We sell remote-controlled toys through toy shops and supermarkets, and our range lacks a light-up walking toy robot in human form.
Schoolchildren will play with it indoors on hard, level floors, and it must fire soft darts from its chest.

1. Volume: 100,000 a year. It is a cheap product; after safety, cost matters most.
2. Size, standing with its arms down: at most 380 mm high, 260 mm wide and 150 mm deep. Mass with cells: at most 1 kg.
3. It runs on four AA cells (IEC LR6, up to 14.5 mm across and 50.5 mm long). They are reached only with a tool, and the fastener stays with its cover.
4. It obeys our existing 38 kHz infrared hand remote, has lamps in eyes, chest and shoulders, and plays speech and music.
5. It steps forward and back at 1.5 m a minute or more, swings its arms as it goes, and turns both ways. It stands by itself, on or off, with its arms in any pose.
6. A child can pose shoulders and elbows by hand, and they stay where they are put.
7. It holds five soft darts and fires them one at a time, with no more than 0.08 J each.
8. Nothing breaks or bends for good under a 50 N push on the launcher while loading, a 90 N pull on a fist, a 25 N push on a foot, backward or sideways, or 25 N at a fist with the arm at the end of its travel.
9. It meets the toy safety standards EN 71 and EN IEC 62115.
10. The maker is a general toy factory with a toolroom, plastics moulding, painting and hand assembly lines. Around it are suppliers of stampings, die castings, turned and wire parts, springs, rubber, circuit boards, motors and standard hardware.

---

**What the brief comes down to**

Three things shape this toy: it must step without falling, survive a child's hands, and cost little at 100,000 a year. The 25 N push on a foot acts about 156 mm below the hip, which makes 3.9 N m. No toy motor holds that, so the drives must give way and something stronger must stop the limb.

**Stepping without balancing**

A robot that lifts a foot must bring its weight over the other one. The legs stand 36.5 mm from the middle and a sole is 29.6 mm to each side, so neither sole reaches under the robot's middle. Wider soles would collide, as only 13.8 mm lies between them. Powered hips, knees and ankles with balance sensing would cost too much.

Feet that slide on one-way wheels need only a hip motor, but can't reverse or turn. I therefore put a driven wheel and a free roller in each foot. Both feet stay down. The hips swing the legs, and only the wheel of the foot that goes forward runs.

**One crank for legs and arms**

One hip motor turns two cranks, set half a turn apart. Each has an eccentric of 3 mm throw in a slot of the leg, 20.5 mm from the hip, so a leg swings asin(3/20.5) = 8.4° each way. With 121 mm from hip to ankle, a foot travels 35.5 mm against the body, and a crank turn gains 71 mm.

A second, opposed eccentric moves the arm through a link and a 10.8 mm lever: 16° each way, against the leg of its side. A separate arm motor would add a gearbox and a driver for the same motion.

The ankles are free, so the body could topple about them. A bar inside each leg makes a parallelogram with it, 31 mm wide, and keeps sole and body parallel. The hip isn't exactly over the ankle: at full stride the two legs differ by 2.8 mm in height, and the body rolls about 2°. I accept that waddle.

**One motor and one gear family**

All four drives use a size 130 motor: 6 V, 9,100 rpm idle, about 2 mN m at stall. Acetal gears of module 0.5 step down 10 to 36 teeth. Three stages give 47:1 in a foot. Three and a last one of 10 to 40 give 187:1 for hips and launcher.

- **Hips.** At 90 % a stage, 1 mN m becomes 0.12 N m at the crank. I estimate the peak need at 0.1 N m. That takes 0.82 mN m from the motor, which then runs at about 5,350 rpm: 29 crank turns, or 2.0 m, a minute. Lightly loaded it makes about 37 turns.
- **Feet.** At 29 crank turns a minute the swinging foot peaks at about 110 mm/s, or 75 rpm on a 28 mm tyre. The gearbox gives 96 rpm at 0.034 N m.
- **Last gears.** Should the slip clutch described below stick, a stalled hip motor would put 0.245 N m on a 10 mm pitch radius, or 24.5 N on a tooth. At 3.6 mm width that is 24.5/(3.6 × 0.5 × 0.3) = 45 MPa. The other wheels' 1.8 mm would give 91 MPa, beyond acetal's 60 or so. A child who forces a leg can load the teeth up to the clutch's highest slip, 0.30 N m or 56 MPa: too close, so the clutch's spread must be narrowed before release.

The last gear of hips and launcher holds a slip clutch of four sprung pawls, meant to give at 0.16 N m. The feet need none. With the centre of mass 21 mm ahead of the axle and 31 mm behind the roller, each tyre bears about 2.5 N. At a friction of 0.7 it slips at 0.025 N m, and the stalled motor gives 0.068.

**Five darts, one spring**

Five fixed barrels need five springs and five releases. A drum with five bores needs one striker. Ramps on the drum's back push the striker 4 mm against its spring and drop it as a bore comes in line.

The spring has a rate of about 0.38 N/mm and is squeezed from 10.8 to 14.8 mm, so a shot releases ½ × 0.38 × (14.8² − 10.8²) = 19 mJ. Lifting 5.6 N up a slope of 4 in 12 mm, with friction of 0.25, takes about 0.064 N m, which the 0.12 N m drive covers.

The bores lie on a 21 mm circle, 12.3 mm apart, so heads of 9.6 mm clear each other. A ring on the gearbox lid stops the darts' tails, and the drum's hub ends on the lid's tube. Pushes therefore go into the lid, not the clutch.

**Arms that a child may force**

Each arm turns on a hollow acetal hub, 12 mm outside and about 7 inside. A rubber ring between hub and armour is squeezed from 2 to 1.7 mm and is meant to hold the pose. Smaller rings do the same at the elbow.

A 90 N pull at the fist acts 32.7 mm outside the torso's outer bearing rib: 2,943 N mm on a section modulus of 150 mm³, or 20 MPa. At the end of its travel a lug on the armour meets the torso, so the linkage isn't the stop.

**Shells from simple moulds**

At this volume every plastic piece is injection moulded. Thermoformed shells would be cheaper to tool but have no bosses or bearings. Shells are ABS, nominally 1.8 mm thick, with 2° draft outside and 0.6° on bosses. Limbs, head and torso split into halves, with bearings and notches in the seam, so few moulds need slides.

Most screws are one 2.6 × 8 tapping type; those that join the halves of head, torso and limbs are sunk in wells. Lenses are tinted polycarbonate, tyres and darts TPE. Axles and rods are cold-formed, plated wire.

Bought parts are motors, switches, speaker, lamps, cells, contacts, screws, the lid's threaded insert, dowel pins, E-clips and O-rings.

**Wires through moving joints**

The cells lie side by side on the back under a lid, feeding the main board through a 1.5 A resettable fuse. Four wires go up the neck, two through each hollow shoulder hub and two down each leg, through a hole that passes their plug. Only leads of one kind and pin-out share a plug type. The infrared receiver looks out through the tinted visor.

**Putting it together**

Gearboxes come first, then feet, arms, head, the hip group with its links and hubs, and the chest. The hips go into the rear torso, the rods are threaded, and the legs are hung and closed while the torso is open. Head and chest follow, then the arms close round their hubs, and cells and lid come last.

The hip group is hinged and floppy, so it needs a fixture. To open a leg, the glued cap over its knee screw must be renewed.

**Against the brief**

1. Volume: suited to moulding. Cost: not costed; moulds, parts and assembly must be priced before tooling.
2. Size: met with the drum empty, at 340 × 231 × 130 mm of the 380 × 260 × 150 allowed. Loaded darts stick out and make it 168 mm deep: missed. Keeping to 150 mm would take 18 mm off each dart, and a shorter dart is easier to choke on, so before the dart's mould is ordered I ask the buyer: may the depth be measured with the drum empty? Mass: 855 g by estimate; to be weighed.
3. Cells: the largest, 14.5 × 50.5 mm, have 52.7 mm between contacts but only 14.6 mm under the lid's ribs. Mouldings vary by more than that 0.1 mm, so the ribs must be trimmed. Tool and captive screw: met, as the screw's 2.5 mm thread can't slip back through the lid's 2.1 mm hole.
4. Remote, lamps and sound: all provided for, but the boards are drawn without their components; infrared range and loudness to be tested.
5. Speed: 2.0 m a minute on the estimated load; to be tested, as is turning. Standing: two 60 g arms held level move the centre of mass about 10 mm forward, still 21 mm behind the rollers; to be tested.
6. Posing: shoulders travel from 45° back to 158° forward, elbows from −6.5° to 82.5°. Holding force to be tested.
7. Darts: five bores, and the energy is met, as the spring releases 0.019 J, and stores 0.042 J at most, against 0.08 J allowed. That each dart leaves cleanly is to be tested.
8. Loads:
   - Launcher, 50 N: about 1 MPa on the tube's end and 20 MPa in the lid's ears, or 27 MPa with the push on a bore at one side; to be tested.
   - Fist, 90 N: the hub holds, at 20 MPa against acetal's 60; the torso's rib, the armour, the elbow and the step at the upper arm's neck are to be tested.
   - Foot, backward: the clutch slips and the leg swings to its end. If the crank then took everything, 190 N would stress its shaft to about 180 MPa. To be tested.
   - Foot, sideways: one 5 mm rod alone would see 3,900/12.27 = 318 MPa, close to what drawn low-carbon wire bears. The second rod helps only once play is taken up. This is the weakest point: the rods must be of a harder steel, or 6 mm thick, which gives 184 MPa; to be tested.
   - Arm at its stop: 240 N on the lug, and roughly 30 MPa on the torso's 1.8 mm edge; to be tested. The elbow's stops take the same push and are still to be worked out.
9. Standards: missed at hip and ankle; all else to be tested. The gaps at these joints can pinch, with a force that the hip clutch or the motor's stall limits. The clutch's slip torque depends on friction and may lie anywhere from 0.11 to 0.30 N m. Either limit can still hurt a finger, so before release the shells' edges at both joints must be reshaped until every gap stays under 5 mm or over 12 mm through the leg's whole travel; that may alter the robot's looks. The model below still has the old edges, with gaps that can pinch.
10. Maker: met, as every made piece is a moulding, wire part, spring or circuit board, which the factory or its neighbours make.

The soles clear the floor by only 1.3 mm, or about 0.4 mm at one edge when the body rolls, and the skids under them by 0.6 mm, so this robot is for hard floors, not carpet.

design.py (build123d, millimetres) builds the pieces and their assembly, and ends with product, the parts list, where each made piece names the folder of its shop programs. Its other words: bodies: what moves as one, the first standing still; joins: how the copies of a body hold; joints: a tree, each at 0 in the pose drawn; stops: copies that meet at the end of a range; loops: pins that close a linkage; couples: gears, screws, belts and cables; followers: pushed along until they touch; rolls: how it runs on the floor; springs: their two ends; cables: drawn only; order: each copy with the way it comes from, and how far; show: about six seconds of the product at work; along: threaded on before the wire is fixed; beside: lies by the product; bends: pressed aside as the other moves; yearly: how many are made in a year; spec: the ratings, loads, sizes and flows of such a product; drives: what moves each axis; tools: tool points with their payload. Part 1 of 4:

FILE: design.py
"""Light-up walking toy robot: two foot drives, a hip drive that also swings the arms, and a five-shot drum in the chest."""

import math
from functools import cache

from build123d import *


# The robot looks along -y, its own left is +x, and y = 0 is the seam of head and torso.
# Every moulding is drawn as it lies in its mould: the parting is z = 0, and the outside looks up.


def polar(start, length, degrees):
    return start[0] + length * math.cos(math.radians(degrees)), start[1] + length * math.sin(math.radians(degrees))


def heading(a, b):
    return math.degrees(math.atan2(b[1] - a[1], b[0] - a[0]))


def both(points):
    """Places on the left and on the right."""
    return [(s * p[0], *p[1:]) for p in points for s in (1, -1)]


def whole(half):
    """A symmetric outline from its right half."""
    return [*half, *((-p[0], *p[1:]) for p in reversed(half) if p[0])]


def oblong(x0, x1, y0, y1, r=0):
    return [(x0, y0, r), (x1, y0, r), (x1, y1, r), (x0, y1, r)]


# ---- Mouldings and screws
WALL = 1.8
DRAFT = 2  # degrees on outer walls
PIN_DRAFT = 0.6  # on bosses, ribs and bores
SHUT_OFF = 3.5  # on the sides of notches, along which the mould's halves shut on each other
CORNER_R, ROOT_R = 0.9, 0.6  # inside, where walls meet; at the feet of ribs and bosses, and in the gearboxes' thinner walls
GLUE_GAP = 0.06
SEAM_W, SEAM_DEPTH = 1, 0.35  # panel lines
INLAY_DEPTH = 0.6  # recess for a window or plate that is glued on from outside
SCREW_D, SCREW_L, SCREW_HEAD_D, SCREW_HEAD_H = 2.6, 8, 4.9, 2.1
BOSS_D, PILOT_D, PILOT_DEPTH, CLEARANCE_D = 5.5, 2.1, 8, 2.9
WELL_D, WELL_BOSS_D, WELL_FLOOR, SPIGOT = 5.4, 8.2, 2, 1.2  # a screw's well, whose socket takes the end of the other half's boss
RIM_JOINT, HEAD_JOINT, ARMOUR_JOINT, FOREARM_JOINT, FIST_JOINT = 1.4, -6, -6, -4, -2  # where the two meet, over the rim of the half with the wells

# ---- Axes
SHOULDER_Z, ELBOW_DROP = 249, 47.5
LEG_X = 36.5  # middle of leg and foot
HIP, ANKLE = (24.4, 166), (34, 45)  # y, z; the hip lies nearly over the ankle, so that both wheels stay on the floor through a stride
BAR_OFFSET = (-30, -17)  # the bar holds the body upright on a lever of 31 about the ankle
BAR_TOP, BAR_FOOT = ((y + BAR_OFFSET[0], z + BAR_OFFSET[1]) for y, z in (HIP, ANKLE))  # leg and bar make a parallelogram
AXLE = (28, 14)  # close behind the centre of mass, so that the tyres bear more than half the weight
DRUM_Z, DRUM_TURN = 245, 6
ARM_LIFT, SHOULDER_RANGE = {1: 7, -1: 34}, (-45, 158)  # degrees forward, left and right
ELBOW_BEND, ELBOW_RANGE = {1: 2, -1: 2}, (-6.5, 82.5)

# ---- Head. Rows: height, half width, (front, back) depth, bevel's width and height
SKULL = [(283, 19, (17, 20)), (288, 23, (21, 25)), (303, 24, (23.5, 29)), (316, 24.3, (24, 30.5)), (327, 20.5, (20.5, 26)), (335, 12.5, (12, 16)), (337.3, 5, (5, 6.5))]
MASK = [(283.6, 8, 24, 4, 4), (289, 16, 27.5, 10, 7), (303.6, 17.5, 26.5, 11, 7.5)]
CREST = [(310.5, 2.2, 29.5, 0.8, 0.6), (314, 5.4, 28.5, 2.6, 1.6), (319.5, 10.5, 27, 8, 3.5), (334.5, 12.3, 18.5, 9.5, 3.5), (338, 9, 15.8, 6, 3)]
CREST_PEAK = [(326, 1.6, 24.2, 0.5, 0.5), (336, 7, 18.3, 4.5, 1.6), (340, 2, 13.5, 0.7, 1)]
BROW = [(9, 319.6), (18.6, 318.4), (23.2, 318.8), (22.8, 327), (20.5, 329.5), (18, 327.5), (13.5, 333), (9, 333)]
VISOR = whole([(0, 309.2), (11, 317.9, 1.5), (18.4, 316.6, 2), (18.4, 304.6, 1)])
EYE_X, EYE_Z = 10, 309
CROWN_STRIP = oblong(-7, 7, 326, 345)
BADGE, BADGE_H = whole([(3.5, 292.5, 2), (9.5, 309.5, 2.5)]), 33.5
NECK_W, NECK_DEPTH, NECK_Z = 24, 10, (278.2, 280.2, 286)  # flange's underside, its top, end in the skull
BARREL, REAR_BARREL, UPPER_BARREL = (24.6, 309.4), (25.3, 308.7), (26.3, 316.4)
MUZZLE_D, MUZZLE_Z, GATE_FLAT = 3.8, (12.5, 16.4), 0.45  # the flat leaves the gate's vestige room in the barrel
CHEEK = [(283, 18, 25.5, 10, 2, 3), (286, 16.5, 28, 20, 2, 2, 4, 8), (293, 16, 28.4, 28, 2, 2, 5, 11), (299, 16.5, 28, 20, 2, 2, 4, 8), (302, 18, 25.5, 10, 2, 3)]
HEAD_SCREWS = [(0, 321), *both([(13, 293)])]
EYE_BOARD, EYE_BOARD_Z, EYE_BOARD_DEPTH, RECEIVER = (30, 17), 306, 11.4, (4.8, 308.7)  # the receiver looks forward through the visor
EYE_BOARD_SCREWS = both([(3.6, 301.2)])
BOARD_T = 1.6

# ---- Torso. Rows as for the head
PELVIS = [(139.2, 18.5, (17, 24), 2, 2), (145, 18.5, (28.5, 39.7), 2.5, 2.5), (160, 18.5, (35.5, 39.7), 3, 3), (174, 18.5, (39.5, 39.7), 3, 3), (191, 18.5, (38.5, 39.7), 3, 3)]
WAIST = [(177.5, 35.5, (19, 40), (9, 5), (7, 5)), (183, 37.8, (40.5, 40), (23, 6), (19, 6)), (197, 37.8, (41.3, 40), (23, 6), (19, 6)), (201, 36.2, (41.5, 40), (21, 6), (17, 5)), (226, 36.2, (41.5, 40), (21, 6), (17, 5))]
BREAST = [(207, 28, (38, 36), (14, 8), (13, 8)), (217, 36, (44, 37.5), (15, 8), (14, 8)), (245, 36.3, (45, 37.5), (14, 8), (13, 8)), (268, 36, (43.5, 38), (13, 10), (12, 10)),
          (277.5, 32, (33.5, 38), (7, 15), (6, 19)), (282.4, 29.3, (19, 36), (5, 15), (4, 19))]
LOBE = [(208, 25, 45.5, 13, 2.5, 2.5, 3.5, 3.5), (211.5, 26, 49.6, 28, 2.5, 2.5, 4, 4), (224, 26.5, 50.4, (38.5, 35), 2.5, 2.5, 3.5, 4), (245, 26.5, 50.8, (42.5, 37), 2.5, 2.5, 3.2, 4),
        (264, 26.5, 50.4, (37.5, 35), 2.5, 2.5, 3.5, 4), (274, 25, 49.6, (25, 28), 2.5, 2.5, 4, 4), (277, 24, 46, 11, 2.5, 2.5, 3.5, 3.5)]
SHOULDER_STUB = [(45, 22.4), (56.2, 20.2)]  # x, radius
COLLAR = [(273, 30.8, 41, 17, 23), (282.4, 30.6, 40, 17, 23), (294, 27.6, 37, 15, 21)]
GRILLE, GRILLE_RIM = oblong(32.6, 46.6, 230, 260, 3), 0.8
RING_D, RING_SEAT, RING_H = 53, 46, 3.8
DRUM_D, DRUM_BACK, DRUM_FACE = 38, 36.5, 49
BORES, BORE_CIRCLE, BORE_D, BORE_COLLAR_D = 5, 21, 5, 8
DART_L, DART_D, DART_HEAD = 55, 4.7, (16.5, 7, 9.6)  # the head's length, its diameter, and that over its ribs
DART_KNOB, DART_NECK = (9, 4.2), (2.5, 2.8)  # length, diameter
DART_PROUD, DART_REST_W = 2, 1.5  # how far a loaded dart's tail stands behind the drum, and the width of the gearbox lid's ring that it rests on
LAMP_SQUARE = 32
HOSES = [((7, 194.5), (14.6, 213)), ((13.8, 191.5), (22, 211.5))]
BUTTON_Z, BUTTON_D, BUTTON_FACE, BUTTON_L = 177, 7.6, 42.6, 7
WAIST_POD = [(12.2, 175.4, 179, 41.5, 1, 1), (13.8, 174, 182, 42, 1.6, 1.6), (20, 172, 190, 42.5, 3, 3), (29, 172.6, 196, 41.5, 4, 4), (38, 178, 199.4, 35, 4.5, 4.5),
             (43.5, 179, 196, 19, 4, 4)]  # x, z from and to, depth, bevel
WAIST_RING = [(30, 177.8), (43, 177.8, 1), (43.8, 181.4, 1), (47, 184.4, 1.5), (47, 191.6, 1.5), (43.8, 194.6, 1), (43, 197.5, 1), (35, 200.4, 1), (30, 200.4)]
WAIST_RING_DEPTH, POD_SCREW = (11, 6.5), (41, 188)
BACK_FACE, BACK_PANEL = 42, oblong(-34.6, 34.6, 203, 274.5, 2)
TORSO_SCREWS = both([(40, 265), (40, 225), (26, 203)])
TORSO_JOINT = 13  # how far in front of the seam the bosses meet
HUB_RIB_X, OUTER_RIB_X = 38.2, 49.9
STOP_R, STOP_WINDOW_R, STOP_X = (12, 17.3), 18.1, 53.8  # the armour's lug, and its window in the shoulder's stub

# ---- Battery bay for four IEC LR6 (AA) cells; lid and back plate
CELL_D, CELL_L, CELL_PITCH = 14.3, 50.3, 14.8
BAY_W, BAY_Z, BAY_FLOOR = 59.6, (214, 268.5), 26.5
CONTACT_T, CONTACT_NUB, CONTACT_TAG = 0.4, 0.6, (3, 1)
CONTACT_Z = (BAY_Z[0] + 0.2, BAY_Z[1] - 0.2)
CONTACT_TAGS = [*both([(CELL_PITCH, CONTACT_Z[0] + CONTACT_TAG[1] / 2)]), *[(k * 1.5 * CELL_PITCH, CONTACT_Z[1] - CONTACT_TAG[1] / 2) for k in (-1, 0, 1)]]
LID = [(211.6, 32.6, 7, 2, 2), (221, 32.6, 19, 3, 3), (271, 32.6, 19, 3, 3)]
LID_SCREW, LID_TAB_H, LID_HOOK = (0, 209.6), 11, 1.4
CAPTIVE_D, CAPTIVE_L, CAPTIVE_THREAD_L, CAPTIVE_NECK_D = 2.5, 10, 3.6, 1.8  # the lid's screw, M2.5
INSERT_D, INSERT_L, INSERT_TOP = 3.5, 4, LID_TAB_H - CAPTIVE_L + CAPTIVE_THREAD_L  # its heat-set insert
BACK_PLATE = whole([(25, 147, 2), (27.5, 160), (28.5, 193, 2)])
BACK_PLATE_Y, BACK_PLATE_T, BACK_PLATE_SCREWS = 40, 2.2, both([(23.6, 187)])
SHIELD, SHIELD_H = whole([(9.5, 161, 6), (19, 176, 6), (19, 194.3, 2)]), 12.4
SPEAKER_Z, SPEAKER_D = 177.7, 28

# ---- Boards
MAIN_BOARD, MAIN_BOARD_Z, MAIN_BOARD_Y, MAIN_BOARD_HOLES = (70, 42), 243, 18.5, both([(23.8, 17.3), (23.8, -17.3)])
RING_BOARD_D, RING_BOARD_DEPTH, RING_BOARD_HOLES = (39.6, 50.4), 34.4, both([(9, -27)])
SWITCH_BOARD, SWITCH_BOARD_DEPTH, SWITCH_BOARD_HOLES = (27, 15), 24.2, both([(9.8, 0)])
RING_BOARD_TAB, SWITCH_PINS, SWITCH_H, SWITCH_TRAVEL = (26, 31), (2.54, 5), 12, 2.5
BOARD_HOLE_D, SHORT_SCREW_L, SMALL_SCREW_D, SMALL_PILOT_D = 2.8, 6, 2.2, 1.75  # the small screws hold the ring board, close under the chest's skin
PLUG_PITCH, SOCKET_H = {"EH": 2.5, "PH": 2, "ZH": 1.5, "PicoBlade": 1.25}, 6  # JST EH, PH and ZH, Molex PicoBlade
# The middle of a lead's wires, and its plug's series and ways; a third way stays empty, as a key. Only leads of one kind and pin-out share a plug
SOCKETS = {"battery": ((-7.2, 16.5), "EH", 2), "head": ((3.6, 16.5), "PH", 4),
           "left foot": ((16, -16.5), "PH", 2), "right foot": ((-16, -16.5), "PH", 2), "hip": ((21.2, -10), "PH", 3), "launcher": ((-8.6, -16.5), "PH", 3),
           "switch": ((-22.5, -10), "ZH", 2), "step switch": ((-30.4, -11), "ZH", 2), "shot switch": ((-30.4, -4.6), "ZH", 2),
           "left lamp": ((16, 16.5), "ZH", 3), "right lamp": ((-16, 16.5), "ZH", 3), "speaker": ((8.6, -16.5), "PicoBlade", 2), "ring": ((-15, -10), "PicoBlade", 3)}
WIRE_PADS = {"head": [(x, 6.8) for x in (-6.6, -4.4, -2.2, 0)], "switch": [(-5.6, 5), (-8.1, 5)], "ring": [(-19.4, -11.4), (-20.6, -9)]}
WIRE_D, PLUG_WAY = 0.9, 8  # a hole of that size passes a two-pin plug
LAUNCHER_EARS = both([(29.5, DRUM_Z)])

# ---- Gearboxes. A gearbox is drawn with its motor's face on z = 0 and the gears below
MODULE, PINION_TEETH, WHEEL_TEETH, CLUTCH_TEETH, SHIFT, BACKLASH = 0.5, 10, 36, 40, 0.3, 0.1
LAST_TEETH = {"foot": WHEEL_TEETH, "hip": CLUTCH_TEETH, "launcher": CLUTCH_TEETH}
FACE_W, LEVEL, OUTPUT_W, GEAR_PLAY = 1.8, 2.2, 3.6, 0.3  # the last stage is twice as wide, to bear a stalled motor
GATES, GATE_CIRCLE, GATE_POCKET = 3, 10, (3, 0.5)  # a stepped gear's pin gates break off in pockets of that diameter and depth
PLATE, CASE_WALL, GEAR_PIN_D, SHAFT_D, ROD_D = 1.5, 1.2, 2, 3, 5  # axles and ankle pins; hip rods, crank shaft and drum shaft
OUTPUT_D, ROD_TUBE_D = {"foot": SHAFT_D, "hip": ROD_D, "launcher": ROD_D}, 8.6
GEAR_POST_D = 3.9  # in a tray, under a stepped gear; the teeth of the wheel before it pass close by
LID_NOSE = (4.4, 0.8)  # diameter and height of the screw bosses' noses, which locate a lid
# The slip clutch in the last gear of hips and drum: four pawls ride out of their notches at 0.16 N m, either way round
PAWLS, PAWL_T, PAWL_SPAN, PAWL_BITE, PAWL_FLANKS = 4, 1.5, 65, 0.4, (70, 25)  # a pawl that is pulled gives way more readily than one that is pushed, so that flank is steeper
NOTCHES, NOTCH_R, SPIDER_HUB_D, CLUTCH_WEB = 12, 7.4, 7.6, 1
MOTOR_D, MOTOR_FLATS, MOTOR_L, MOTOR_SHAFT_D, MOTOR_SOCKET, MOTOR_GRIP = 20.1, 15.1, 25, 2, 7, 2.9  # size 130
CRANK_REACH, CRANK_SLANT, CRANK_THROW, ECCENTRIC_D, ARM_ECCENTRIC_D, CRANK_SQUARE = 20.5, 187, 3, 12, 14, 3.5
CRANK = polar(HIP, CRANK_REACH, CRANK_SLANT)


def train(name, output, *ways):
    """The axes of a gear train, from the motor to the output; ways lead from the output back to the motor."""
    axes = [output]
    for k, way in enumerate(ways):
        axes.insert(0, polar(axes[0], MODULE * (PINION_TEETH + (WHEEL_TEETH if k else LAST_TEETH[name])) / 2, way))
    return axes


TRAIN = {"foot": train("foot", AXLE, 180, 178, 176), "hip": train("hip", CRANK, 42, 99, 203, 92), "launcher": train("launcher", (0, DRUM_Z), -90, -145, -100, -10)}
CASE = {
    "foot": [(-16.5, 2.9, 3), (46.4, 2.9, 7), (46.4, 25.4, 1.5), (40.6, 25.4, 1), (39.5, 50.3, 4), (28.5, 50.3, 4), (14.5, 31.8, 2), (1.6, 31.8, 2), (-1, 27.4, 1), (-16.5, 27.4, 2)],
    "hip": [(-12, 143.6, 4), (23.4, 142.4, 1.5), (24.4, 155, 2), (30, 160, 4), (30, 172, 4), (22.4, 194, 7), (12, 195.4, 1), (12, 200.4, 3), (-12, 200.4, 3)],
    "launcher": [(12, 268.6, 3), (-12, 268.6, 3), (-12, 238, 1), (-21.4, 232.5, 5), (-23.4, 203, 7), (-3, 200.4, 2), (12, 201.5, 3)],
}
# Leaf switches: the leaves' faces, the block's far side and the place where the cam presses, from the fixing hole; heights of lug and leaves
LEAF_FACES, LEAF_BACK, LEAF_TOUCH, LEAF_STROKE, LEAF_T, LEAF_LUG_H, LEAF_Z = (5.2, 6.3), 8.6, 19, 1.8, 0.2, 1.6, (4, 6.8)
STEP_SWITCH_WAY = 254  # the right arm's link presses its switch that way, once in a turn
STEP_SWITCH = polar(polar(CRANK, 5.4, STEP_SWITCH_WAY), LEAF_TOUCH, STEP_SWITCH_WAY + 90)
CASE_SCREWS = {"foot": [(-13, 24), BAR_FOOT, (43, 22)], "hip": [(-8.4, 196.8), (-8.6, 157), STEP_SWITCH], "launcher": [(-8.4, 265), (8.4, 205.4)]}
CASE_T = {name: 2 * (PLATE + GEAR_PLAY) + LEVEL * (len(axes) - 2) + OUTPUT_W for name, axes in TRAIN.items()}
FOOT_CASE_X, HIP_CASE_X, LAUNCHER_DEPTH = -6.6, CASE_T["hip"] / 2, 15.4  # where the motor's face lies
HIP_TUBE_END, ANKLE_TUBE_END = 19.7, 18.4
HIP_ROD_L, ANKLE_PIN_L = 103, 45
RETAINER_X, RETAINER_GROOVE, RETAINER_D, RETAINER_T = 48.7, 4, 9, 0.7  # E-clip DIN 6799 4, beyond the length of the rod that a leg bends
CRANK_X, CRANK_SHAFT_END = (11.6, 15.1, 24), 22.4  # back, the step from the arm's eccentric to the leg's, end
LEG_STOP = 9  # degrees each way, just beyond the stride
WHEEL_D, WHEEL_RIM_D, WHEEL_W, ROLLER_D, ROLLER_W, ROLLER_Y = 28, 22, 10, 10, 12, -24
BAR, BAR_W, BAR_T, BAR_WEB = [BAR_TOP, (22.8, 114), (22.8, 100), (16, 56), BAR_FOOT], 10, 6, 2  # an I-section, bent round the knee's screw
BAR_HUB_D, BAR_HUB = 10, RETAINER_X - LEG_X - 0.1  # its top hub reaches that far each way, from the leg's inner shell to the E-clip
STUD_D = 5.4  # on which link and bar turn
LINK_X, LINK_T, LINK_W, LINK_KNEES = 11.9, 3, 7, [(16, 176.6), (19.5, 190), (16.5, 202), (-2, 219)]  # bent round the hip motor, and in front of the feet's plugs
LEVER_R, LEVER_SLANT = 10.8, 205
LEVER_PIN = polar((0, SHOULDER_Z), LEVER_R, LEVER_SLANT)
LEG_ECCENTRIC = {s: polar(CRANK, s * CRANK_THROW, CRANK_SLANT) for s in (1, -1)}
ARM_ECCENTRIC = {s: LEG_ECCENTRIC[-s] for s in (1, -1)}  # an arm swings against the leg of its side
HUB_D, HUB_BORE, HUB_END, CLUTCH_X, CLUTCH_CORD, CLUTCH_SEAT_D = 12, 7, 80.6, 63.6, 2, 15.4
STRIKER_R, STRIKER_W, STRIKER_HEAD, STRIKER_LIFT, STRIKER_L = 16, 3, 4.4, 4, 30.3
STRIKER_NOSE_R, STRIKER_LEGS, STRIKER_LEG_L = 8.5, (10.9, 21.3), 9  # the legs straddle the spring, and run in the lid's guide
STRIKER_CAM = 2.5  # the slope on the stem's end; it reaches well past the shot switch's first leaf
STRIKER_SLANT = 18  # the drum parks 24 degrees after a shot, with the nose between two bores, so that all five can be loaded
STRIKER_AT = Pos(0, DRUM_Z) * Rot(0, 0, -STRIKER_SLANT)
SHOT_SWITCH_AT = STRIKER_AT * Pos(STRIKER_W / 2 - LEAF_STROKE - LEAF_FACES[0], STRIKER_R - LEAF_TOUCH, 5.5) * Rot(0, 0, 90)  # the striker's stem closes it while it is cocked
CATCH_R, CATCH_W, CATCH_T, CATCH_BUMP, CATCH_BASE = 7.9, 1.6, 0.8, 1.05, 1.4  # a finger's outer face, its width and thickness; it holds a dart with about 0.8 N
RAMP_ANGLE, DRUM_SEAT, DRUM_HUB_D, DRUM_TUBE_Z = 38, 8, 8.2, 0.5  # the seat grips the shaft's knurl
DRUM_HUB_PROUD, DRUM_THRUST_D = 2.5, 10  # hub and catch end on the lid's tube, which takes a push on the drum
STRIKER_SPRING = dict(wire=0.5, outer=6.4, active_coils=8, free_length=26)
STRIKER_SPRING_L = DRUM_BACK - STRIKER_HEAD - LAUNCHER_DEPTH - PLATE

LEVER_X = LINK_X + LINK_T + 0.3
HUB_COLLARS = [(40.1, 42.3, 8), (52.3, 54.5, 8), (59.8, 62.2, 8.3), (65, 67, 7.4)]  # x from and to, radius
SHAFT_L, MOTOR_TAB_X = {"foot": 21, "hip": 2 * CRANK_SHAFT_END, "launcher": 30}, 6.6

# ---- Arm: x as on the left arm, heights from the shoulder's axis. Rows: height, x from and to, half depth, bevels inside and outside
ARMOUR = [(-21, 58, 97, 18, 1.5, 1.5, 9, 2), (-15.5, 57.6, 107, 20.5, 1.5, 1.5, 16, 3.2), (-1, 57.3, 114, 24.5, 1.5, 1.5, 22, 4.6), (7, 57.3, 115.8, 24.3, 1.5, 1.5, 24, 5), (27.3, 57.8, 101, 16, 1.5, 1.5, 14, 2)]
ARMOUR_SCREWS = [(68, 17), (101, -4)]
SHOULDER_POD = [(58.6, 5, 3), (63, 9.8, 5.8), (74, 12.8, 9.4), (84, 13.6, 14.4), (91, 13.9, 17.4), (98.4, 13.7, 15.8)]  # x, half width, height
POD_FLOOR = 26.6
LENS_X, LENS_Z, LENS_D, LENS_H = 96.8, 29, 22.4, 7
LENS_APRON = [(13.6, 5, 13, 2, 1), (17, 9, 11, 4, 1.5), (27, 10.6, 3.6, 4, 1.2)]
ARM_X, TONGUE_W = 78.6, 14
UPPER_ARM = [(-58.9, 14.6, 4.5, 1, 1), (-55.5, 14.8, 10.5, 1, 1), (-46, 15, 13, 1, 1), (-33, 15, 14.8, 1, 1), (-21.2, 15, 14.8, 1, 1)]
UPPER_ARM_NECK, UPPER_ARM_SCREW, FORK_TOP = (10, 9), (0, -29), -34.8
ARMOUR_LEDGE, ARM_FLANGE, FIST_FLANGE = -17.7, (-17.6, -14.6), (2.7, 5.3)  # from and to
TRUNNION_D, TRUNNION_L, ELBOW_RING = 10.2, 3.7, (8, 1.5)
# Forearm: heights from the elbow
FOREARM = [(-64, 71.4, 100.5, 16.5, 2, 2, 1.5, 1.5), (-48, 69, 100.5, 17.6, 4, 4, 1.5, 1.5), (-29, 62.6, 100, 20, 7, 7, 1.5, 1.5), (-17, 62.6, 99.5, 19, 6, 6, 1.5, 1.5), (-12.4, 65, 99.5, 14, 4, 4, 1.5, 1.5)]
ELBOW_PLATE = [(-63.4, 95.4, 103.6, 15.8, 0.8, 0.8, 1.5, 2.5), (-38, 94, 103, 20.2, 0.8, 0.8, 1.5, 3), (-12, 94.4, 102.4, 18.6, 0.8, 0.8, 1.5, 3), (-1, 94.4, 101.4, 15.5, 0.8, 0.8, 1.5, 3), (3.5, 94.4, 99, 7, 0.6, 0.6, 1, 2)]
ELBOW_DOME = [(-30, 96, 107, 11, 0.8, 0.8, 2, 3), (-23, 96, 107.8, 14.6, 0.8, 0.8, 3, 6), (-8, 96, 107.4, 14, 0.8, 0.8, 3, 6), (-1.4, 96, 105, 5, 0.8, 0.8, 2, 2)]
WRIST_PANEL = [(-62, 94, 107, 10.5, 0.8, 0.8, 1.5, 2), (-42, 94, 107.6, 12, 0.8, 0.8, 1.5, 2), (-32.4, 94, 106.8, 7, 0.8, 0.8, 1.5, 2)]
TONGUE = [(-18, 7, 10.5, 0.6, 0.6), (-8, 7, 11, 0.6, 0.6), (2, 7, 12.4, 0.6, 0.6), (9, 7, 9, 0.6, 0.6), (11.5, 7, 3.8, 0.6, 0.6)]
FOREARM_SCREWS = [(72.5, -21), (87, -52)]
FIST_X, WRIST_Z, WRIST = 85, -64.3, (9, 6.5)  # the wrist's half sizes fore and aft, and across
# Fist: heights from the wrist
FIST, FIST_DEPTH, FIST_SCREW = whole([(15, -24.2, 3), (16, -13.7, 4), (14.6, 0, 1)]), (13.6, 13), (3, -10.7)
FINGER_PITCH, FINGER_ENDS = 7.4, (-28.5, -29.3, -29.1, -27.7)
THUMB = [(-25.4, -15.4, -3.4, 16, 2, 3), (-21.6, -17.2, -1.4, 19, 3, 6), (-14, -17.2, -3.4, 16.4, 3, 6), (-5, -15.6, -6.6, 13.4, 2, 4)]

# ---- Leg: outlines (y, z, corner) and how far each stands out from the leg's middle
THIGH = [(-17, 170, 6), (2, 173.8, 10), (29.5, 172.8, 6), (36.2, 150, 8), (34, 132, 8), (35, 96, 2), (6, 96, 2), (3.2, 106, 3), (-5, 118, 8), (-13, 140, 8), (-17, 152, 5)]
THIGH_H = (19.6, 16.5)  # outside, inside
CALF = [(3.2, 103, 4), (18, 105, 4), (36.5, 107.5, 5), (46.5, 84, 8), (51, 70, 3), (28, 57.5, 3), (2, 66, 3), (2, 90, 8)]
CALF_H, FLARE_H = 24.6, 21.2
FLARE = [(4, 84, 1), (2.6, 62, 7), (-4, 50.4, 0.4), (-7.6, 40.6, 1), (24, 40, 3), (41, 42, 3), (61, 57.5, 2), (60.4, 63, 2), (45, 86, 1)]
FIN_ROOT, FIN_ROOT_H = [(30, 114.3, 1), (47, 114.3, 2), (53.2, 107, 2), (48, 86, 1), (30, 86, 1)], 14
FIN = [(65, 75.4, 78, 7.5, 0.5, 1), (70, 69.4, 76.4, 8.9, 1.3, 1.7), (77, 61.5, 73.4, 10.5, 2.5, 3), (89, 44, 66, 12.3, 3, 3, 4, 3), (105, 40, 52, 12.6, 2, 2)]  # z, y from and to, half width, bevel
FIN_SPUR = [(68.6, 62, 64.6, 5.5, 0.5, 1), (73, 57.6, 64.6, 6.4, 1, 1.2), (88, 44.6, 63, 9.5, 2, 2)]
HIP_DISC, KNEE_DISC, KNEE_STUD = ((-9.8, 150), 19.4, 23.4), ((10.5, 109.5), 17.6, 24.9), ((30.6, 113.5), 10.4, 21.4)  # centre, diameter, height
ANKLE_DISC_D, ANKLE_DISC_FOOT, ANKLE_DISC_H = 18.6, 19.6, (27, 25.6)  # heights outside, inside
LEG_SCREWS, KNEE_CAP_D = [(-9.5, 164.5), KNEE_DISC[0]], 9
LEG_DOWEL, HIP_WELL = (41, 75), 16.8  # the hip rod's end shows in a well
LEG_WIRE = (22, 154.4)
GUARD_Y = 8  # the guard's rows count their depth from here
THIGH_GUARD = [(108.5, 15, 8.6, 1.5, 1.5), (113.5, 15, 12, 2, 1.5), (119, 11, 16, 2, 1.5), (137, 8.4, 22.6, 2, 1.5)]
KNEE_GUARD = [(89.6, 14.6, 9, 1.5, 1.5), (98.5, 14.6, 22.8, 2, 2), (104, 14.4, 23, 2, 2), (109.4, 14.2, 19, 2, 2)]
SHIN_GUARD = [(61.6, 10.8, 9.6, 2.5, 2), (74, 12.8, 15.6, 3.5, 3), (88, 13.6, 18, 3.5, 3), (101, 13, 18, 3.5, 3)]
SHIN_PLATE, SHIN_STUD = oblong(-6.4, 6.4, 71, 90, 2), whole([(4.8, 63.2, 0.8), (3.6, 68.8, 0.8)])

# ---- Foot: outline (x, y, corner); rows (y, half width, height over the sole's rim, bevel)
SOLE = whole([(0, -38, 12), (25.4, -33.6, 3), (29.6, -10, 14), (29.6, 32.5), (28, 34), (28, 42.5), (29.6, 44), (28.6, 58, 1), (17, 72.6, 1)])
SOLE_Z, SOLE_FLOOR = (1.3, 10), 1.5
FOOT_SKIRT = [(-34.4, 22.5, 6.6, 1, 1), (-31.5, 25, 6.6, 1, 1), (-16, 27.8, 5.6, 1, 1), (6, 28.7, 13, 1.2, 1.2), (11, 28.7, 17, 1.2, 1.2), (25, 28.7, 18.4, 1.2, 1.2), (32.4, 28.7, 15.6, 1.2, 1.2)]
FOOT_BODY = [(-31, 21.5, 7, 1.5, 1.5), (-28, 22.6, 24, 2, 2), (-16, 24.6, 27.6, 1.5, 1.5), (7, 25.6, 30.2, 1, 1), (21, 26.2, 24.6, 1, 1), (34, 26.8, 16, 1, 1), (46.6, 26.8, 23, 1, 1), (50, 26.4, 22, 1, 1)]
FOOT_HEEL = [(43.6, 28.6, 21, 3, 9), (57.4, 27.8, 30.6, 5, 16), (61.4, 24.8, 32.4, 5, 14), (69, 18.6, 20, 2, 6), (71.6, 16.4, 6, 1.5, 2)]
FOOT_SHROUD = [(42, 16.6, 41, 2, 2), (52, 16.6, 41.6, 2, 2), (60, 17, 27, 2, 2)]
FOOT_DECK, SHIN_WELL, FOOT_OPENINGS = 23.8, oblong(-21.9, 21.9, -9.6, 47, 2), [oblong(-19.4, 17.1, 0.4, 41.4, 1.5), oblong(15, 19.2, 29.8, 38.2)]
ANKLE_SCREENS = [(oblong(-18.6, 18.6, -1.7, 0.1), 32.6), (oblong(17.3, 19.1, -1, 29.6), 30.4), (oblong(17.3, 19.1, 38.4, 47.6), 30.4)]  # outline, height
FOOT_SCREWS, FOOT_JOINT = both([(15, -21), (11, 62.5)]), 13


# ======== Forms that the mouldings are built from

def tan(degrees):
    return math.tan(math.radians(degrees))


def pair(*solids):
    """Each solid and its mirror image."""
    return [s for solid in solids for s in (solid, solid.mirror(Plane.YZ))]


def spans(lengths, rounds, closed):
    """Straights and rounded corners of a chain of points, each as the (leg, share of it) of its two or three poles."""
    shares = []
    for k, length in enumerate(lengths):
        a, b = rounds[k] / length, rounds[(k + 1) % len(rounds)] / length
        shares.append((a / (a + b), a / (a + b)) if a + b > 0.85 else (a, 1 - b))
    out = []
    for k, (a, b) in enumerate(shares):
        if rounds[k] and (closed or k):
            out.append([((k - 1) % len(shares), shares[k - 1][1]), (k, 0), (k, a)])
        if b > a:
            out.append([(k, a), (k, b)])
    return out


def skin(net, along, across, closed):
    """A solid lofted through the sections of net, with the corners rounded that along and across name. Sections that aren't closed stand on a flat floor."""
    def spot(row, column):
        (i, s), (j, t) = row, column
        k = (j + 1) % len(net[0])
        return (net[i][j] * (1 - t) + net[i][k] * t) * (1 - s) + (net[i + 1][j] * (1 - t) + net[i + 1][k] * t) * s

    def curve(poles):
        return Edge.make_line(*poles) if len(poles) == 2 else Edge.make_bezier(*poles)

    def patch(poles):
        if len(poles) == len(poles[0]) == 2:
            (a, b), (d, c) = poles
            if abs((b - a).cross(d - a).normalized().dot(c - a)) < 1e-9:
                return Face(Wire.make_polygon([a, b, c, d]))
        return Face.make_bezier_surface(poles)

    faces = [patch([[spot(r, c) for c in columns] for r in rows]) for rows in along for columns in across]
    ends = [[curve([spot(r, c) for c in columns]) for columns in across] for r in (along[0][0], along[-1][-1])]
    if not closed:
        sills = [Edge.make_line(net[k][0], net[k][-1]) for k in (0, -1)]
        rims = [curve([spot(r, c) for r in rows]) for c in (across[0][0], across[-1][-1]) for rows in along]
        ends = [ends[0] + sills[:1], ends[1] + sills[1:], rims + sills]
    return Solid(Shell(faces + [Face(Wire(edges)) for edges in ends]))


def inset(outline, by):
    """The outline with each side moved inward."""
    points = [Vector(p[0], p[1]) for p in outline]
    turn = math.copysign(1, sum(a.cross(b).Z for a, b in zip(points, points[1:] + points[:1])))
    normals = [Vector(0, 0, turn).cross(b - a).normalized() for a, b in zip(points, points[1:] + points[:1])]
    moved = [p + (normals[k - 1] + normals[k]) * (by / (1 + normals[k - 1].dot(normals[k]))) for k, p in enumerate(points)]
    return [(m.X, m.Y, *p[2:]) for m, p in zip(moved, outline)]


def stack(outline, levels, along, offset=0):
    """An outline of (x, y, corner's round) lofted through levels of (z, inset)."""
    net = [[Vector(p[0], p[1], z) for p in inset(outline, by)] for z, by in levels]
    base = inset(outline, offset)
    sides = [math.dist(a[:2], b[:2]) for a, b in zip(base, base[1:] + base[:1])]
    return skin(net, along, spans(sides, [p[2] if len(p) > 2 else 0 for p in outline], True), True)


def pad(outline, z0, z1, draft=DRAFT, true_at=None):
    """An outline extruded from z0 to z1, narrowing that way; it has its true size at z0 or at true_at."""
    start = 0 if true_at is None else -abs(true_at - z0) * tan(draft)
    return stack(outline, [(z0, start), (z1, start + abs(z1 - z0) * tan(draft))], [[(0, 0), (0, 1)]])


def tub(outline, mouth, floor, draft, corner, true_at):
    """A room like a pad from its mouth to its floor, with the floor's edge rounded."""
    def level(z, more=0):
        return z, (abs(z - mouth) - abs(true_at - mouth)) * tan(draft) + more

    levels = [level(mouth), level(floor - math.copysign(corner, floor - mouth)), level(floor), level(floor, corner)]
    return stack(outline, levels, [[(0, 0), (0, 1)], [(1, 0), (2, 0), (2, 1)]])


def mound(outline, top, edge, grow=0):
    """An outline raised from the parting to top, with its upper edge rounded (a size, or width and height). grow offsets it; a room reaches 1 under the parting."""
    wide, high = (max(e + grow, 0.3) for e in (edge if isinstance(edge, tuple) else (edge, edge)))
    floor, top = -(grow < 0), top + grow
    outline = [(p[0], p[1], max(p[2] + grow * 0.6, 0.3) if len(p) > 2 and p[2] else 0) for p in outline]
    levels = [(z, z * tan(DRAFT) - grow + more) for z, more in ((floor, 0), (top - high, 0), (top, 0), (top, wide))]
    return stack(outline, levels, [[(0, 0), (0, 1)], [(1, 0), (2, 0), (2, 1)]], -grow)


def hull(rows, grow=0, soft=99, round_=99, end=0):
    """A half body along y through rows (y, x0, x1, top, bevel's width, its height[, the same for the x1 side]).
    soft rounds it from row to row, round_ across, and end the edge of its last face. grow offsets it; a room reaches 1 under the parting."""
    middle, half = (rows[0][0] + rows[-1][0]) / 2, (rows[-1][0] - rows[0][0]) / 2
    net = []
    for y, x0, x1, top, *bevels in rows:
        (w0, h0), (w1, h1) = ([v * max(1, -1.15 * grow / math.hypot(*bevel)) for v in bevel] for bevel in (bevels[:2], bevels[-2:]))
        lean = min(tan(DRAFT + 0.5), (x1 - x0 - w0 - w1) / top / 3)
        section = [(x0, 0), (x0 + lean * (top - h0), top - h0), (x0 + lean * top + w0, top), (x1 - lean * top - w1, top), (x1 - lean * (top - h1), top - h1), (x1, 0)]
        net.append([Vector(x, y - (y - middle) / half * z * min(tan(DRAFT), half / top / 2 if half < 1 else 1), z) for x, z in section])
    if grow:
        net = offset_net(net, grow)
    rounds = [0, *(soft if isinstance(soft, tuple) else [soft] * (len(rows) - 2)), 0]
    legs = [math.hypot(b[0] - a[0], max(abs(b[1] - a[1]), abs(b[2] - a[2]))) for a, b in zip(rows, rows[1:])]
    sides = [sum((s[j + 1] - s[j]).length for s in net) / len(net) for j in range(5)]
    if end:
        sill, wide, high = (net[-1][0] + net[-1][-1]) / 2, net[-1][-1].X - net[-1][0].X, max(p.Z for p in net[-1]) - net[-1][0].Z
        net.append([sill + Vector(p.X * (1 - 2 * end / wide), p.Y * (1 - end / high), p.Z * (1 - end / high)) for p in (p - sill for p in net[-1])])
        legs, rounds = [*legs, end], [*rounds[:-1], end, 0]
    corners = [r and max(r + grow * 0.4, 0.3) for r in (round_ if isinstance(round_, tuple) else [round_] * 4)]
    return skin(net, spans(legs, rounds, False), spans(sides, [0, *corners, 0], False), False)


def offset_net(net, grow):
    """The net moved off its own faces by grow, with ends and floor kept flat."""
    out, last = [], len(net) - 1
    for i, section in enumerate(net):
        out.append([])
        for j, p in enumerate(section):
            ups = [(net[i + s][j] - p) * s for s in (-1, 1) if 0 <= i + s <= last]
            overs = [(section[j + s] - p) * s for s in (-1, 1) if 0 <= j + s < len(section)]
            faces = [(a.cross(b).normalized(), grow, 1) for a in overs for b in ups]
            if i in (0, last):
                faces.append(((section[-1] - section[0]).cross(section[2] - section[0]).normalized() * (-1 if i else 1), grow, 1e4))
            if j in (0, len(section) - 1):
                faces.append((Vector(0, 0, -1), 1 if grow < 0 else 0, 1e4))
            a, b, c = (sum((n * (n.dot(e) * w) for n, _, w in faces), e * 0.03) for e in (Vector(1, 0, 0), Vector(0, 1, 0), Vector(0, 0, 1)))
            r = sum((n * (g * w) for n, g, w in faces), Vector())
            move = Vector(r.dot(b.cross(c)), r.dot(c.cross(a)), r.dot(a.cross(b))) / a.dot(b.cross(c))
            if j in (0, len(section) - 1):
                move = Vector(move.X, move.Y, -(grow < 0))
            if i in (0, last):
                n = faces[len(ups) * len(overs)][0]
                move += Vector(0, (grow - n.dot(move)) / n.Y, 0)
            out[-1].append(p + move)
    return out


def cored(rows, grow, first=0, last=None):
    """The rows that have a room inside; thin tips stay solid."""
    return rows[first:last] if grow < -1 else rows


def centred(rows, side=0):
    """Rows (y, half width, top, bevel's width, its height) of a symmetric body; top and bevels may be given for (front, back). Without bevels the section is an ellipse."""
    rows = [[v[side] if isinstance(v, tuple) else v for v in row] for row in rows]
    return [(y, -w, w, top, *(bevel or (0.55 * w, 0.58 * top))) for y, w, top, *bevel in rows]


def sided(rows, side):
    return [[v[side] if isinstance(v, tuple) else v for v in row] for row in rows]


def turned(profile, at=(0, 0)):
    """A profile of (radius, z) revolved about the upright through at."""
    return Solid.revolve(Face(Wire.make_polygon([(r, 0, z) for r, z in profile])), 360, Axis.Z).rotate(Axis.Z, 17).translate((at[0], at[1], 0))


def peg(at, d, z0, z1, draft=PIN_DRAFT):
    """A round boss or hole of diameter d at z0 that narrows toward z1; a negative draft widens it."""
    return turned([(0, z0), (d / 2, z0), (d / 2 - abs(z1 - z0) * tan(draft), z1), (0, z1)], at)


def lying(profile, y=0, half=True):
    """A profile of (x, radius) revolved about a line along x in the parting: its upper half, or all of it."""
    face = Face(Wire.make_polygon([(profile[0][0], 0), *profile, (profile[-1][0], 0)]))
    return (Solid.revolve(face, 180, Axis.X) if half else Solid.revolve(face, 360, Axis.X).rotate(Axis.X, -90)).translate((0, y, 0))


def seat(d, x0, x1, y=0):
    """The room of a half-round bearing along x, open to the parting."""
    return lying([(x0, d / 2), (x1, d / 2)], y, False)


def height(form, x, y):
    """How high the form stands at that place."""
    return max((p.Z for p, _ in form.find_intersection_points(Axis((x, y, -2), (0, 0, 1)))), default=0)


def stencil(form, outline, way=1):
    """A drafted prism of the outline that reaches through the form's surface; way -1 narrows it downward."""
    heights = [height(form, p[0], p[1]) for p in [*outline, [sum(p[k] for p in outline) / len(outline) for k in (0, 1)]]]
    low, high = max(min(heights) - 2.4, -0.7 * (way < 0)), max(heights) + 3.3
    return pad(outline, *(low, high)[::way], 1.2, sum(heights) / len(heights))


def raised(form, rise, *outlines):
    """Panels that follow the surface of form(grow) and stand proud of it."""
    plain, proud = form(0), form(rise)
    return [s for outline in outlines for s in (proud & stencil(plain, outline)).solids()]


def sunk(form, depth, *outlines):
    """Recesses that follow the surface of form(grow)."""
    plain, floor = form(0), form(-depth)
    return [s for outline in outlines for s in (stencil(plain, outline, -1) - floor).solids()]


def band(path, wide, round_):
    """The outline of a strip along a path, with its corners rounded."""
    ways = [heading(a, b) for a, b in zip(path, path[1:])]
    turns = list(zip(path, ways[:1] + ways, ways + ways[-1:]))
    left, right = ([(*polar(at, wide / 2 / math.cos(math.radians(b - a) / 2), (a + b) / 2 + side), round_) for at, a, b in turns] for side in (90, -90))
    return left + right[::-1]


def seams(forms, *paths):
    """Panel lines along paths, which follow the surface of the forms."""
    plain, floors, grooves = [form(0) for form in forms], [form(-SEAM_DEPTH) for form in forms], []
    for path in paths:
        heights = [max(height(form, a[0] + (b[0] - a[0]) * k / 6, a[1] + (b[1] - a[1]) * k / 6) for form in plain) for a, b in zip(path, path[1:]) for k in range(7)]
        low, high = max(min(heights) - 2, -0.7), max(heights) + 1.5
        grooves += (pad(band(path, SEAM_W, 0), high, low, PIN_DRAFT, (low + high) / 2) - floors).solids()
    return grooves

def inlay(form, rise, outline, play=0.35):
    """The plate that is glued into such a recess."""
    return (form(rise) & stencil(form(0), inset(outline, play))) - form(GLUE_GAP - INLAY_DEPTH)


def bead(form, a, b, d, rise):
    """A half-round pipe that lies on the form from a to b."""
    za, zb = height(form, *a) + rise, height(form, *b) + rise
    floor, length = max(min(za, zb) - rise - d - 1, 0), math.dist(a, b)
    section = [(-0.56 * d, None), (-0.5 * d, -0.3 * d), (-0.2 * d, 0), (0.2 * d, 0), (0.5 * d, -0.3 * d), (0.56 * d, None)]
    net = [[Vector(x, y + way * (0 if dz is None else z + dz - floor) * tan(DRAFT), floor if dz is None else z + dz) for x, dz in section] for y, z, way in ((0, za, 1), (length, zb, -1))]
    pipe = skin(net, [[(0, 0), (0, 1)]], spans([2 * d, *[0.4 * d] * 3, 2 * d], [0, *[0.2 * d] * 4, 0], False), False)
    return pipe.rotate(Axis.Z, heading(a, b) - 90).translate((*a, 0))


def stud(form, at, d, rise):
    """A round, flat-topped knob on the form."""
    z = height(form, *at) + rise
    low = max(z - rise - 0.6 * d, 0.2)
    return turned([(0, low), (d / 2 + (z - low) * tan(DRAFT), low), (d / 2, z - 0.4), (d / 2 - 0.4, z), (0, z)], at)


def dimple(form, at, d, depth=0.5):
    z = height(form, *at) - depth
    return peg(at, d, z, z + 4, -4)


def ring_groove(at, d, z, wide=0.9, deep=0.4):
    return turned([((d - wide) / 2 - 0.5, z + 0.6), ((d - wide) / 2 + 0.25, z - deep), ((d + wide) / 2 - 0.25, z - deep), ((d + wide) / 2 + 0.5, z + 0.6)], at)


def boss(at, z, roof=70):
    """A screw's boss that hangs from the shell down to z."""
    return peg(at, BOSS_D, z, roof, -PIN_DRAFT)


def pilot(at, z, depth=PILOT_DEPTH, d=PILOT_D):
    r = d / 2
    return turned([(0, z - 0.1), (r + 0.35, z - 0.1), (r, z + 0.3), (r - (depth - 0.3) * tan(PIN_DRAFT), z + depth), (0, z + depth)], at)


def lead_in(at, d, z, way, size=0.4):
    """The chamfer of a hole of diameter d that begins at z and runs up (1) or down (-1)."""
    return peg(at, d + 2 * size + 0.1, z - way * 0.05, z + way * (size + 0.15), 45)


def deep_pilot(forms, at, z):
    """A pilot hole that cores its boss as far as the shell's wall."""
    return pilot(at, z, min(max(height(form, *at) for form in forms(0)) - z - WALL - 0.6, 21))


def well_boss(at, z, roof=70):
    """The boss round a screw's well; the other half's boss ends at z, in its socket."""
    return peg(at, WELL_BOSS_D, z - SPIGOT, roof, -PIN_DRAFT)


def well(at, z, roof=70):
    r, socket, head = CLEARANCE_D / 2, BOSS_D / 2 + 0.1, z + WELL_FLOOR
    return turned([(0, z - SPIGOT - 0.1), (socket + 0.15, z - SPIGOT - 0.1), (socket, z), (r, z), (r, head), (WELL_D / 2, head),
                   (WELL_D / 2 + (roof - head) * tan(PIN_DRAFT), roof), (0, roof)], at)


def merged(solids):
    return solids[0].fuse(*solids[1:]) if len(solids) > 1 else solids[0]


def within(forms, *solids):
    """Bosses and ribs, trimmed so that they end in the middle of the shell's wall."""
    return merged(list(solids)) & merged([*forms(-WALL / 2), Solid.make_box(600, 800, 80, Plane((-300, -400, -80.4)))])


# ======== Head

@cache
def skull(grow=0, side=0):
    return hull(centred(SKULL, side), grow)


def skull_back(grow=0):
    return skull(grow, 1)


@cache
def mask(grow=0):
    return hull(centred(MASK), grow, 3, 6)


@cache
def crest(grow=0):
    return hull(centred(cored(CREST, grow, 1)), grow, 0, 0)


def neck(grow):
    return mound(oblong(-NECK_W / 2, NECK_W / 2, NECK_Z[0] + 0.4, NECK_Z[2] + 3), NECK_DEPTH, 3, grow)


def neck_flange():
    return pad(oblong(-NECK_W / 2 - 3, NECK_W / 2 + 3, *NECK_Z[:2]), 0, NECK_DEPTH + 2.5, 1)


def neck_way():
    return pad(oblong(-6, 6, NECK_Z[0] - 2, NECK_Z[1] + 2), -1, 5, SHUT_OFF)


def barrel(at, steps, grow, cored_steps=1):
    """A stepped tube beside the ear: (diameter, height) of each step."""
    if grow:
        steps = [(d + 1.6 * grow, z + 0.8 * grow) for d, z in steps[:cored_steps]]
    profile, low = [(0, -(grow < 0))], -(grow < 0)
    for d, z in steps:
        profile += [(d / 2, low), (d / 2 - (z - low) * tan(1), z - 0.4), (d / 2 - 0.5, z)]
        low = z
    return turned([p for k, p in enumerate(profile) if k < 3 or p[0] < profile[k - 1][0]] + [(0, low)], at)


def barrel_way(at, half, top):
    """Opens a barrel's room into the skull's."""
    return pad(oblong(18, at[0], at[1] - half, at[1] + half), -1, top)


def ear_plate(top):
    return hull([(302, 21, 25.4, top - 2, 0.6, 0.6), (314, 21, 25.8, top + 1, 0.6, 0.6), (322, 20, 25.4, top - 1, 0.6, 0.6), (324.5, 19, 24.6, top / 3, 0.6, 0.6)], 0, 99, 0)


def head_front_forms(grow=0):
    return [skull(grow), mask(grow), crest(grow), neck(grow), *pair(barrel(BARREL, [(8.6, 13), (5.8, MUZZLE_Z[1])], grow), *[barrel_way(BARREL, 2.6, 8.5)] * (grow < 0))]


def head_back_forms(grow=0):
    badge = mound(BADGE, BADGE_H, 1, grow)
    barrels = [barrel(REAR_BARREL, [(10.2, 20), (7.6, 26)], grow, 2), barrel(UPPER_BARREL, [(5.9, 21), (4.4, 26)], grow)]
    return [skull_back(grow), badge, neck(grow), *pair(*barrels, *[barrel_way(REAR_BARREL, 3.3, 10.5)] * (grow < 0))]


def eye_windows():
    """Open behind all of the visor but its rim, for the lamps and the receiver"""
    window = whole([(0, 307.6), (11.2, 316, 1), (16.4, 315, 1.5), (16.4, 305.9, 1)])
    return [pad(window, 27, EYE_BOARD_DEPTH + BOARD_T - 3, SHUT_OFF, 20)]


def make_head_front():
    peak = hull(centred(CREST_PEAK), 0, 0, 0)
    with BuildPart() as head:
        add(head_front_forms() + [neck_flange(), peak, *pair(ear_plate(8))])
        add(pair(*raised(skull, 1.7, BROW)))
        add(raised(mask, 0.7, whole([(3.6, 299.6), (5, 303)]), whole([(6.2, 291.5), (4.6, 297.6)])))  # nose and mouth plates
        add(hull(centred([(283.2, 3.4, 31.8, 0.6, 0.6), (289, 3, 32, 0.6, 0.6), (291, 2.6, 28.6, 0.6, 0.6)]), 0, 0, 0))  # chin
        add(pair(bead(mask(), (2, 287.2), (13.6, 292), 3, 1.3)))  # breathing pipes
        add(seams([crest], [(0, 315.4), (0, 324.6)]), mode=Mode.SUBTRACT)
        add(pair(*seams([crest], [(5.2, 320.6), (7.2, 323), (7.4, 330)]), *seams([mask], [(9.4, 302.4), (8.6, 293.6)])), mode=Mode.SUBTRACT)
        add(pair(*seams([lambda grow: skull(1.7 + grow)], *[[(13.2, z), (x, z)] for x, z in ((18.6, 325.2), (17, 327), (15.6, 328.8))])), mode=Mode.SUBTRACT)  # louvres
        add(head_front_forms(-WALL), mode=Mode.SUBTRACT)
        add(sunk(skull, INLAY_DEPTH, VISOR), mode=Mode.SUBTRACT)
        add(eye_windows(), mode=Mode.SUBTRACT)
        add([dimple(skull(1.7), at, 1.2) for at in both([(16.4, 320.8), (19, 320.6), (17.6, 323)])], mode=Mode.SUBTRACT)
        add(dimple(peak, (0, 333), 2.4), mode=Mode.SUBTRACT)
        add(within(head_front_forms, *[boss(at, z) for at, z in head_bosses()]))
        add([pilot(at, z, 9) for at, z in head_bosses()], mode=Mode.SUBTRACT)
        add([neck_way(), *[peg(at, MUZZLE_D + 0.1, MUZZLE_Z[1] + 1, MUZZLE_Z[0], 0.3) for at in both([BARREL])]], mode=Mode.SUBTRACT)
    return head.part


def head_bosses():
    return [(at, -HEAD_JOINT) for at in HEAD_SCREWS] + [(at, EYE_BOARD_DEPTH + BOARD_T) for at in EYE_BOARD_SCREWS]


def crown_window():
    return pad(oblong(-4.5, 4.5, 329, 345), -1, 13, SHUT_OFF, 2)


def make_head_back():
    with BuildPart() as head:
        add(head_back_forms() + [neck_flange(), *pair(ear_plate(14), pad(oblong(23.6, 28, 312, 315.4), 0, 19, 1))])
        add(pair(*raised(skull_back, 0.6, [(11, 311), (19, 311), (17.5, 322), (9.5, 327), (9.5, 318)], oblong(10, 21, 298.5, 301.5))))
        add(head_back_forms(-WALL), mode=Mode.SUBTRACT)
        add(sunk(skull_back, INLAY_DEPTH, CROWN_STRIP), mode=Mode.SUBTRACT)
        add(pair(*seams([skull_back], [(6.4, 311.6), (6.4, 316), (5.4, 318), (5.4, 324.6)], [(10.6, 304.4), (19.6, 304.4)])), mode=Mode.SUBTRACT)
        add(pad(inset(BADGE, 1.8), BADGE_H + 0.1, BADGE_H - 0.4, 10), mode=Mode.SUBTRACT)
        add([peg(at, 3, BADGE_H - 0.6, BADGE_H + 0.1, 6) for at in [(0, 298), *both([(3.4, 305)])]])
        add(within(head_back_forms, *[well_boss(at, HEAD_JOINT) for at in HEAD_SCREWS]))
        add([neck_way(), crown_window(), *[well(at, HEAD_JOINT) for at in HEAD_SCREWS]], mode=Mode.SUBTRACT)
    return head.part


def make_visor():
    with BuildPart() as visor:
        add(inlay(skull, 0.8, VISOR))
    return visor.part


def make_crown_strip():
    with BuildPart() as strip:
        add(inlay(skull_back, 0.7, CROWN_STRIP, 0.5))
    return strip.part


def cheek(grow=0):
    return hull(CHEEK, grow, 5, 2.5)


def cheek_host(gap=GLUE_GAP):
    return [skull(gap), mask(gap)]


def cheek_relief():
    """Blunts the inner wall, where it would run out to a knife edge on the skull."""
    return hull([(286.6, 16, 20, 9.6, 0.2, 0.2), (291, 16, 20, 13.2, 0.2, 0.2), (296, 16, 20, 14.4, 0.2, 0.2), (298.6, 16, 20, 14.4, 0.2, 0.2)], 0, 0, 0)


def make_left_cheek_guard():
    with BuildPart() as guard:
        add(cheek())
        add(sunk(cheek, 0.6, oblong(18.8, 24, 288.8, 297.2, 9)), mode=Mode.SUBTRACT)
        add(stud(cheek(), (21.4, 293), 2.6, 0.2))
        add(pad(oblong(22, 29, 288.4, 297.6), 0, 14.6, 2.5))  # side panel
        add([cheek(-WALL), *cheek_host(), cheek_relief()], mode=Mode.SUBTRACT)
    return guard.part


def make_right_cheek_guard():
    return mirror(make_left_cheek_guard(), Plane.YZ)


def make_muzzle():
    with BuildPart() as muzzle:
        Cylinder(MUZZLE_D / 2, MUZZLE_Z[1] - MUZZLE_Z[0] - 1, align=(Align.CENTER, Align.CENTER, Align.MAX))
        chamfer(muzzle.edges().group_by(Axis.Z)[0], 0.3)
        add(peg((0, 0), MUZZLE_D, 0, 1.2, 12))
        with Locations((0, 0, 1.2)):
            Box(MUZZLE_D + 1, 0.7, 0.9, mode=Mode.SUBTRACT)
        split(bisect_by=Plane.XZ.offset(MUZZLE_D / 2 - GATE_FLAT), keep=Keep.BOTTOM)
    return muzzle.part


# ======== Torso

def sideways(outline, x0, x1):
    """An outline of (depth, height) drawn out along x."""
    return Solid.extrude(Face(Wire.make_polygon([(x0, y, z) for z, y in outline])), (x1 - x0, 0, 0))


@cache
def pelvis(grow=0, side=0):
    return hull(centred(PELVIS, side), grow, (9, 4)[side], 2)


@cache
def waist(grow=0, side=0):
    return hull(centred(WAIST, side), grow, 1.5, (7, 3)[side])


@cache
def breast(grow=0, side=0):
    return hull(centred(BREAST, side), grow, 12, (6, 12)[side])


@cache
def lobe(grow=0, side=0):
    return hull(sided(LOBE, side), grow, 99, 2.5)


def shoulder_stub(grow):
    (x0, r0), (x1, r1) = SHOULDER_STUB
    return lying([(x0, r0 + grow), (x1 + grow - 0.7, r1 + grow), (x1 + grow, r1 + grow - 0.7), (x1 + grow + 0.5, 3)], SHOULDER_Z, not grow)


def torso_forms(grow, side):
    return [breast(grow, side), waist(grow, side), pelvis(grow, side), *pair(lobe(grow, side), shoulder_stub(grow))]


def torso_front_forms(grow=0):
    platform = turned([(0, 28), (RING_D / 2 + 3 + grow, 28), (RING_D / 2 + 0.8 + grow, RING_SEAT + grow), (0, RING_SEAT + grow)], (0, DRUM_Z))
    return [*torso_forms(grow, 0), platform]


def torso_back_forms(grow=0):
    return [*torso_forms(grow, 1), mound(BACK_PANEL, BACK_FACE, 1, grow), *[hull(centred(COLLAR[:2]), grow, 0)] * (grow < 0), *pair(mound(WAIST_RING, WAIST_RING_DEPTH[1], 0.6, grow))]


def hub_ribs(x=HUB_RIB_X, thick=2.6, reach=10):
    """Bearings of the shoulders; the inner ones of the back run on into the screws' wells."""
    return pair(pad(oblong(x - 0.5, x - 0.5 + thick, SHOULDER_Z - 10, SHOULDER_Z + reach), 45, 0, PIN_DRAFT))


def torso_notches(side):
    """Neck, shoulder bearings, the windows in which the arms' lugs travel, and those for the hips' tubes, cranks and wires"""
    def flank(touch, way, *depths):
        """Points on a window's upper (1) or lower (-1) edge, which leans through touch (depth, height)."""
        return [(depth, touch[1] + way * (touch[0] - depth) * tan(SHUT_OFF)) for depth in depths]

    neck_hole = pad(oblong(-NECK_W / 2 - 0.3, NECK_W / 2 + 0.3, NECK_Z[1] - 2, NECK_Z[2]), -1, NECK_DEPTH + 0.15, SHUT_OFF)
    sweep, tube = CRANK_THROW + ECCENTRIC_D / 2 + 0.9, ROD_TUBE_D / 2 + 0.05
    if side:
        hips = [*flank((LEG_WIRE[0], LEG_WIRE[1] - 3.8), -1, -1, HIP[0] + tube), *flank((HIP[0], HIP[1] + tube), 1, HIP[0] + tube, CRANK[0] + sweep),
                *flank((CRANK[0], CRANK[1] + sweep), 1, CRANK[0] + sweep / 2, -1)]
        window = seat(2 * STOP_WINDOW_R, STOP_X - 0.8, 58, SHOULDER_Z)
    else:
        rod = -BAR_TOP[0]
        hips = [*flank((rod, BAR_TOP[1] - tube), -1, -1, rod + tube), *flank((rod, BAR_TOP[1] + tube), 1, rod + tube, 2.6), (2.6, CRANK[1] - 7.6),
                (sweep - CRANK[0], CRANK[1] - 5), (sweep - CRANK[0], CRANK[1] + 5), (-1, CRANK[1] + sweep)]
        sector = [polar((0, SHOULDER_Z), r, 90 + SHOULDER_RANGE[0] * share) for r, share in ((4, 1), *((STOP_WINDOW_R, k / 4) for k in (4, 3, 2, 1)))]
        window = sideways([(-1, SHOULDER_Z + 2), *sector, (-1, SHOULDER_Z + STOP_WINDOW_R + 0.1)], STOP_X - 0.8, 58)
    return [neck_hole, *pair(seat(HUB_D + 0.3, HUB_RIB_X - 2, 58, SHOULDER_Z), window, sideways(hips, 13, 21))]


def stub_ribs():
    (x0, r0), (x1, r1) = SHOULDER_STUB
    rib = Solid.extrude(Face(Wire.make_polygon([(x0, -1.6, r0 - 1), (x0, -0.5, r0 + 0.5), (x0, 0.5, r0 + 0.5), (x0, 1.6, r0 - 1)])), (x1 - x0 - 1, 0, (r1 - r0) * 0.91))
    return pair(*[rib.rotate(Axis.X, a).translate((0, SHOULDER_Z, 0)) for a in range(-33, 34, 11)])


def chest_lamps():
    return both([(LAMP_SQUARE / 2, LAMP_SQUARE / 2), (LAMP_SQUARE / 2, -LAMP_SQUARE / 2)])


def torso_front_bosses():
    """Place, end, and the pilot hole's sizes."""
    return [*[(at, TORSO_JOINT, 18.6 if at[1] > 210 else 16) for at in TORSO_SCREWS], *[(at, LAUNCHER_DEPTH + CASE_T["launcher"], 7.2) for at in LAUNCHER_EARS],
            *[((x, DRUM_Z + y), RING_BOARD_DEPTH + BOARD_T, 5, SMALL_PILOT_D) for x, y in RING_BOARD_HOLES], *[((x, BUTTON_Z + y), SWITCH_BOARD_DEPTH + BOARD_T, 10.5) for x, y in SWITCH_BOARD_HOLES]]
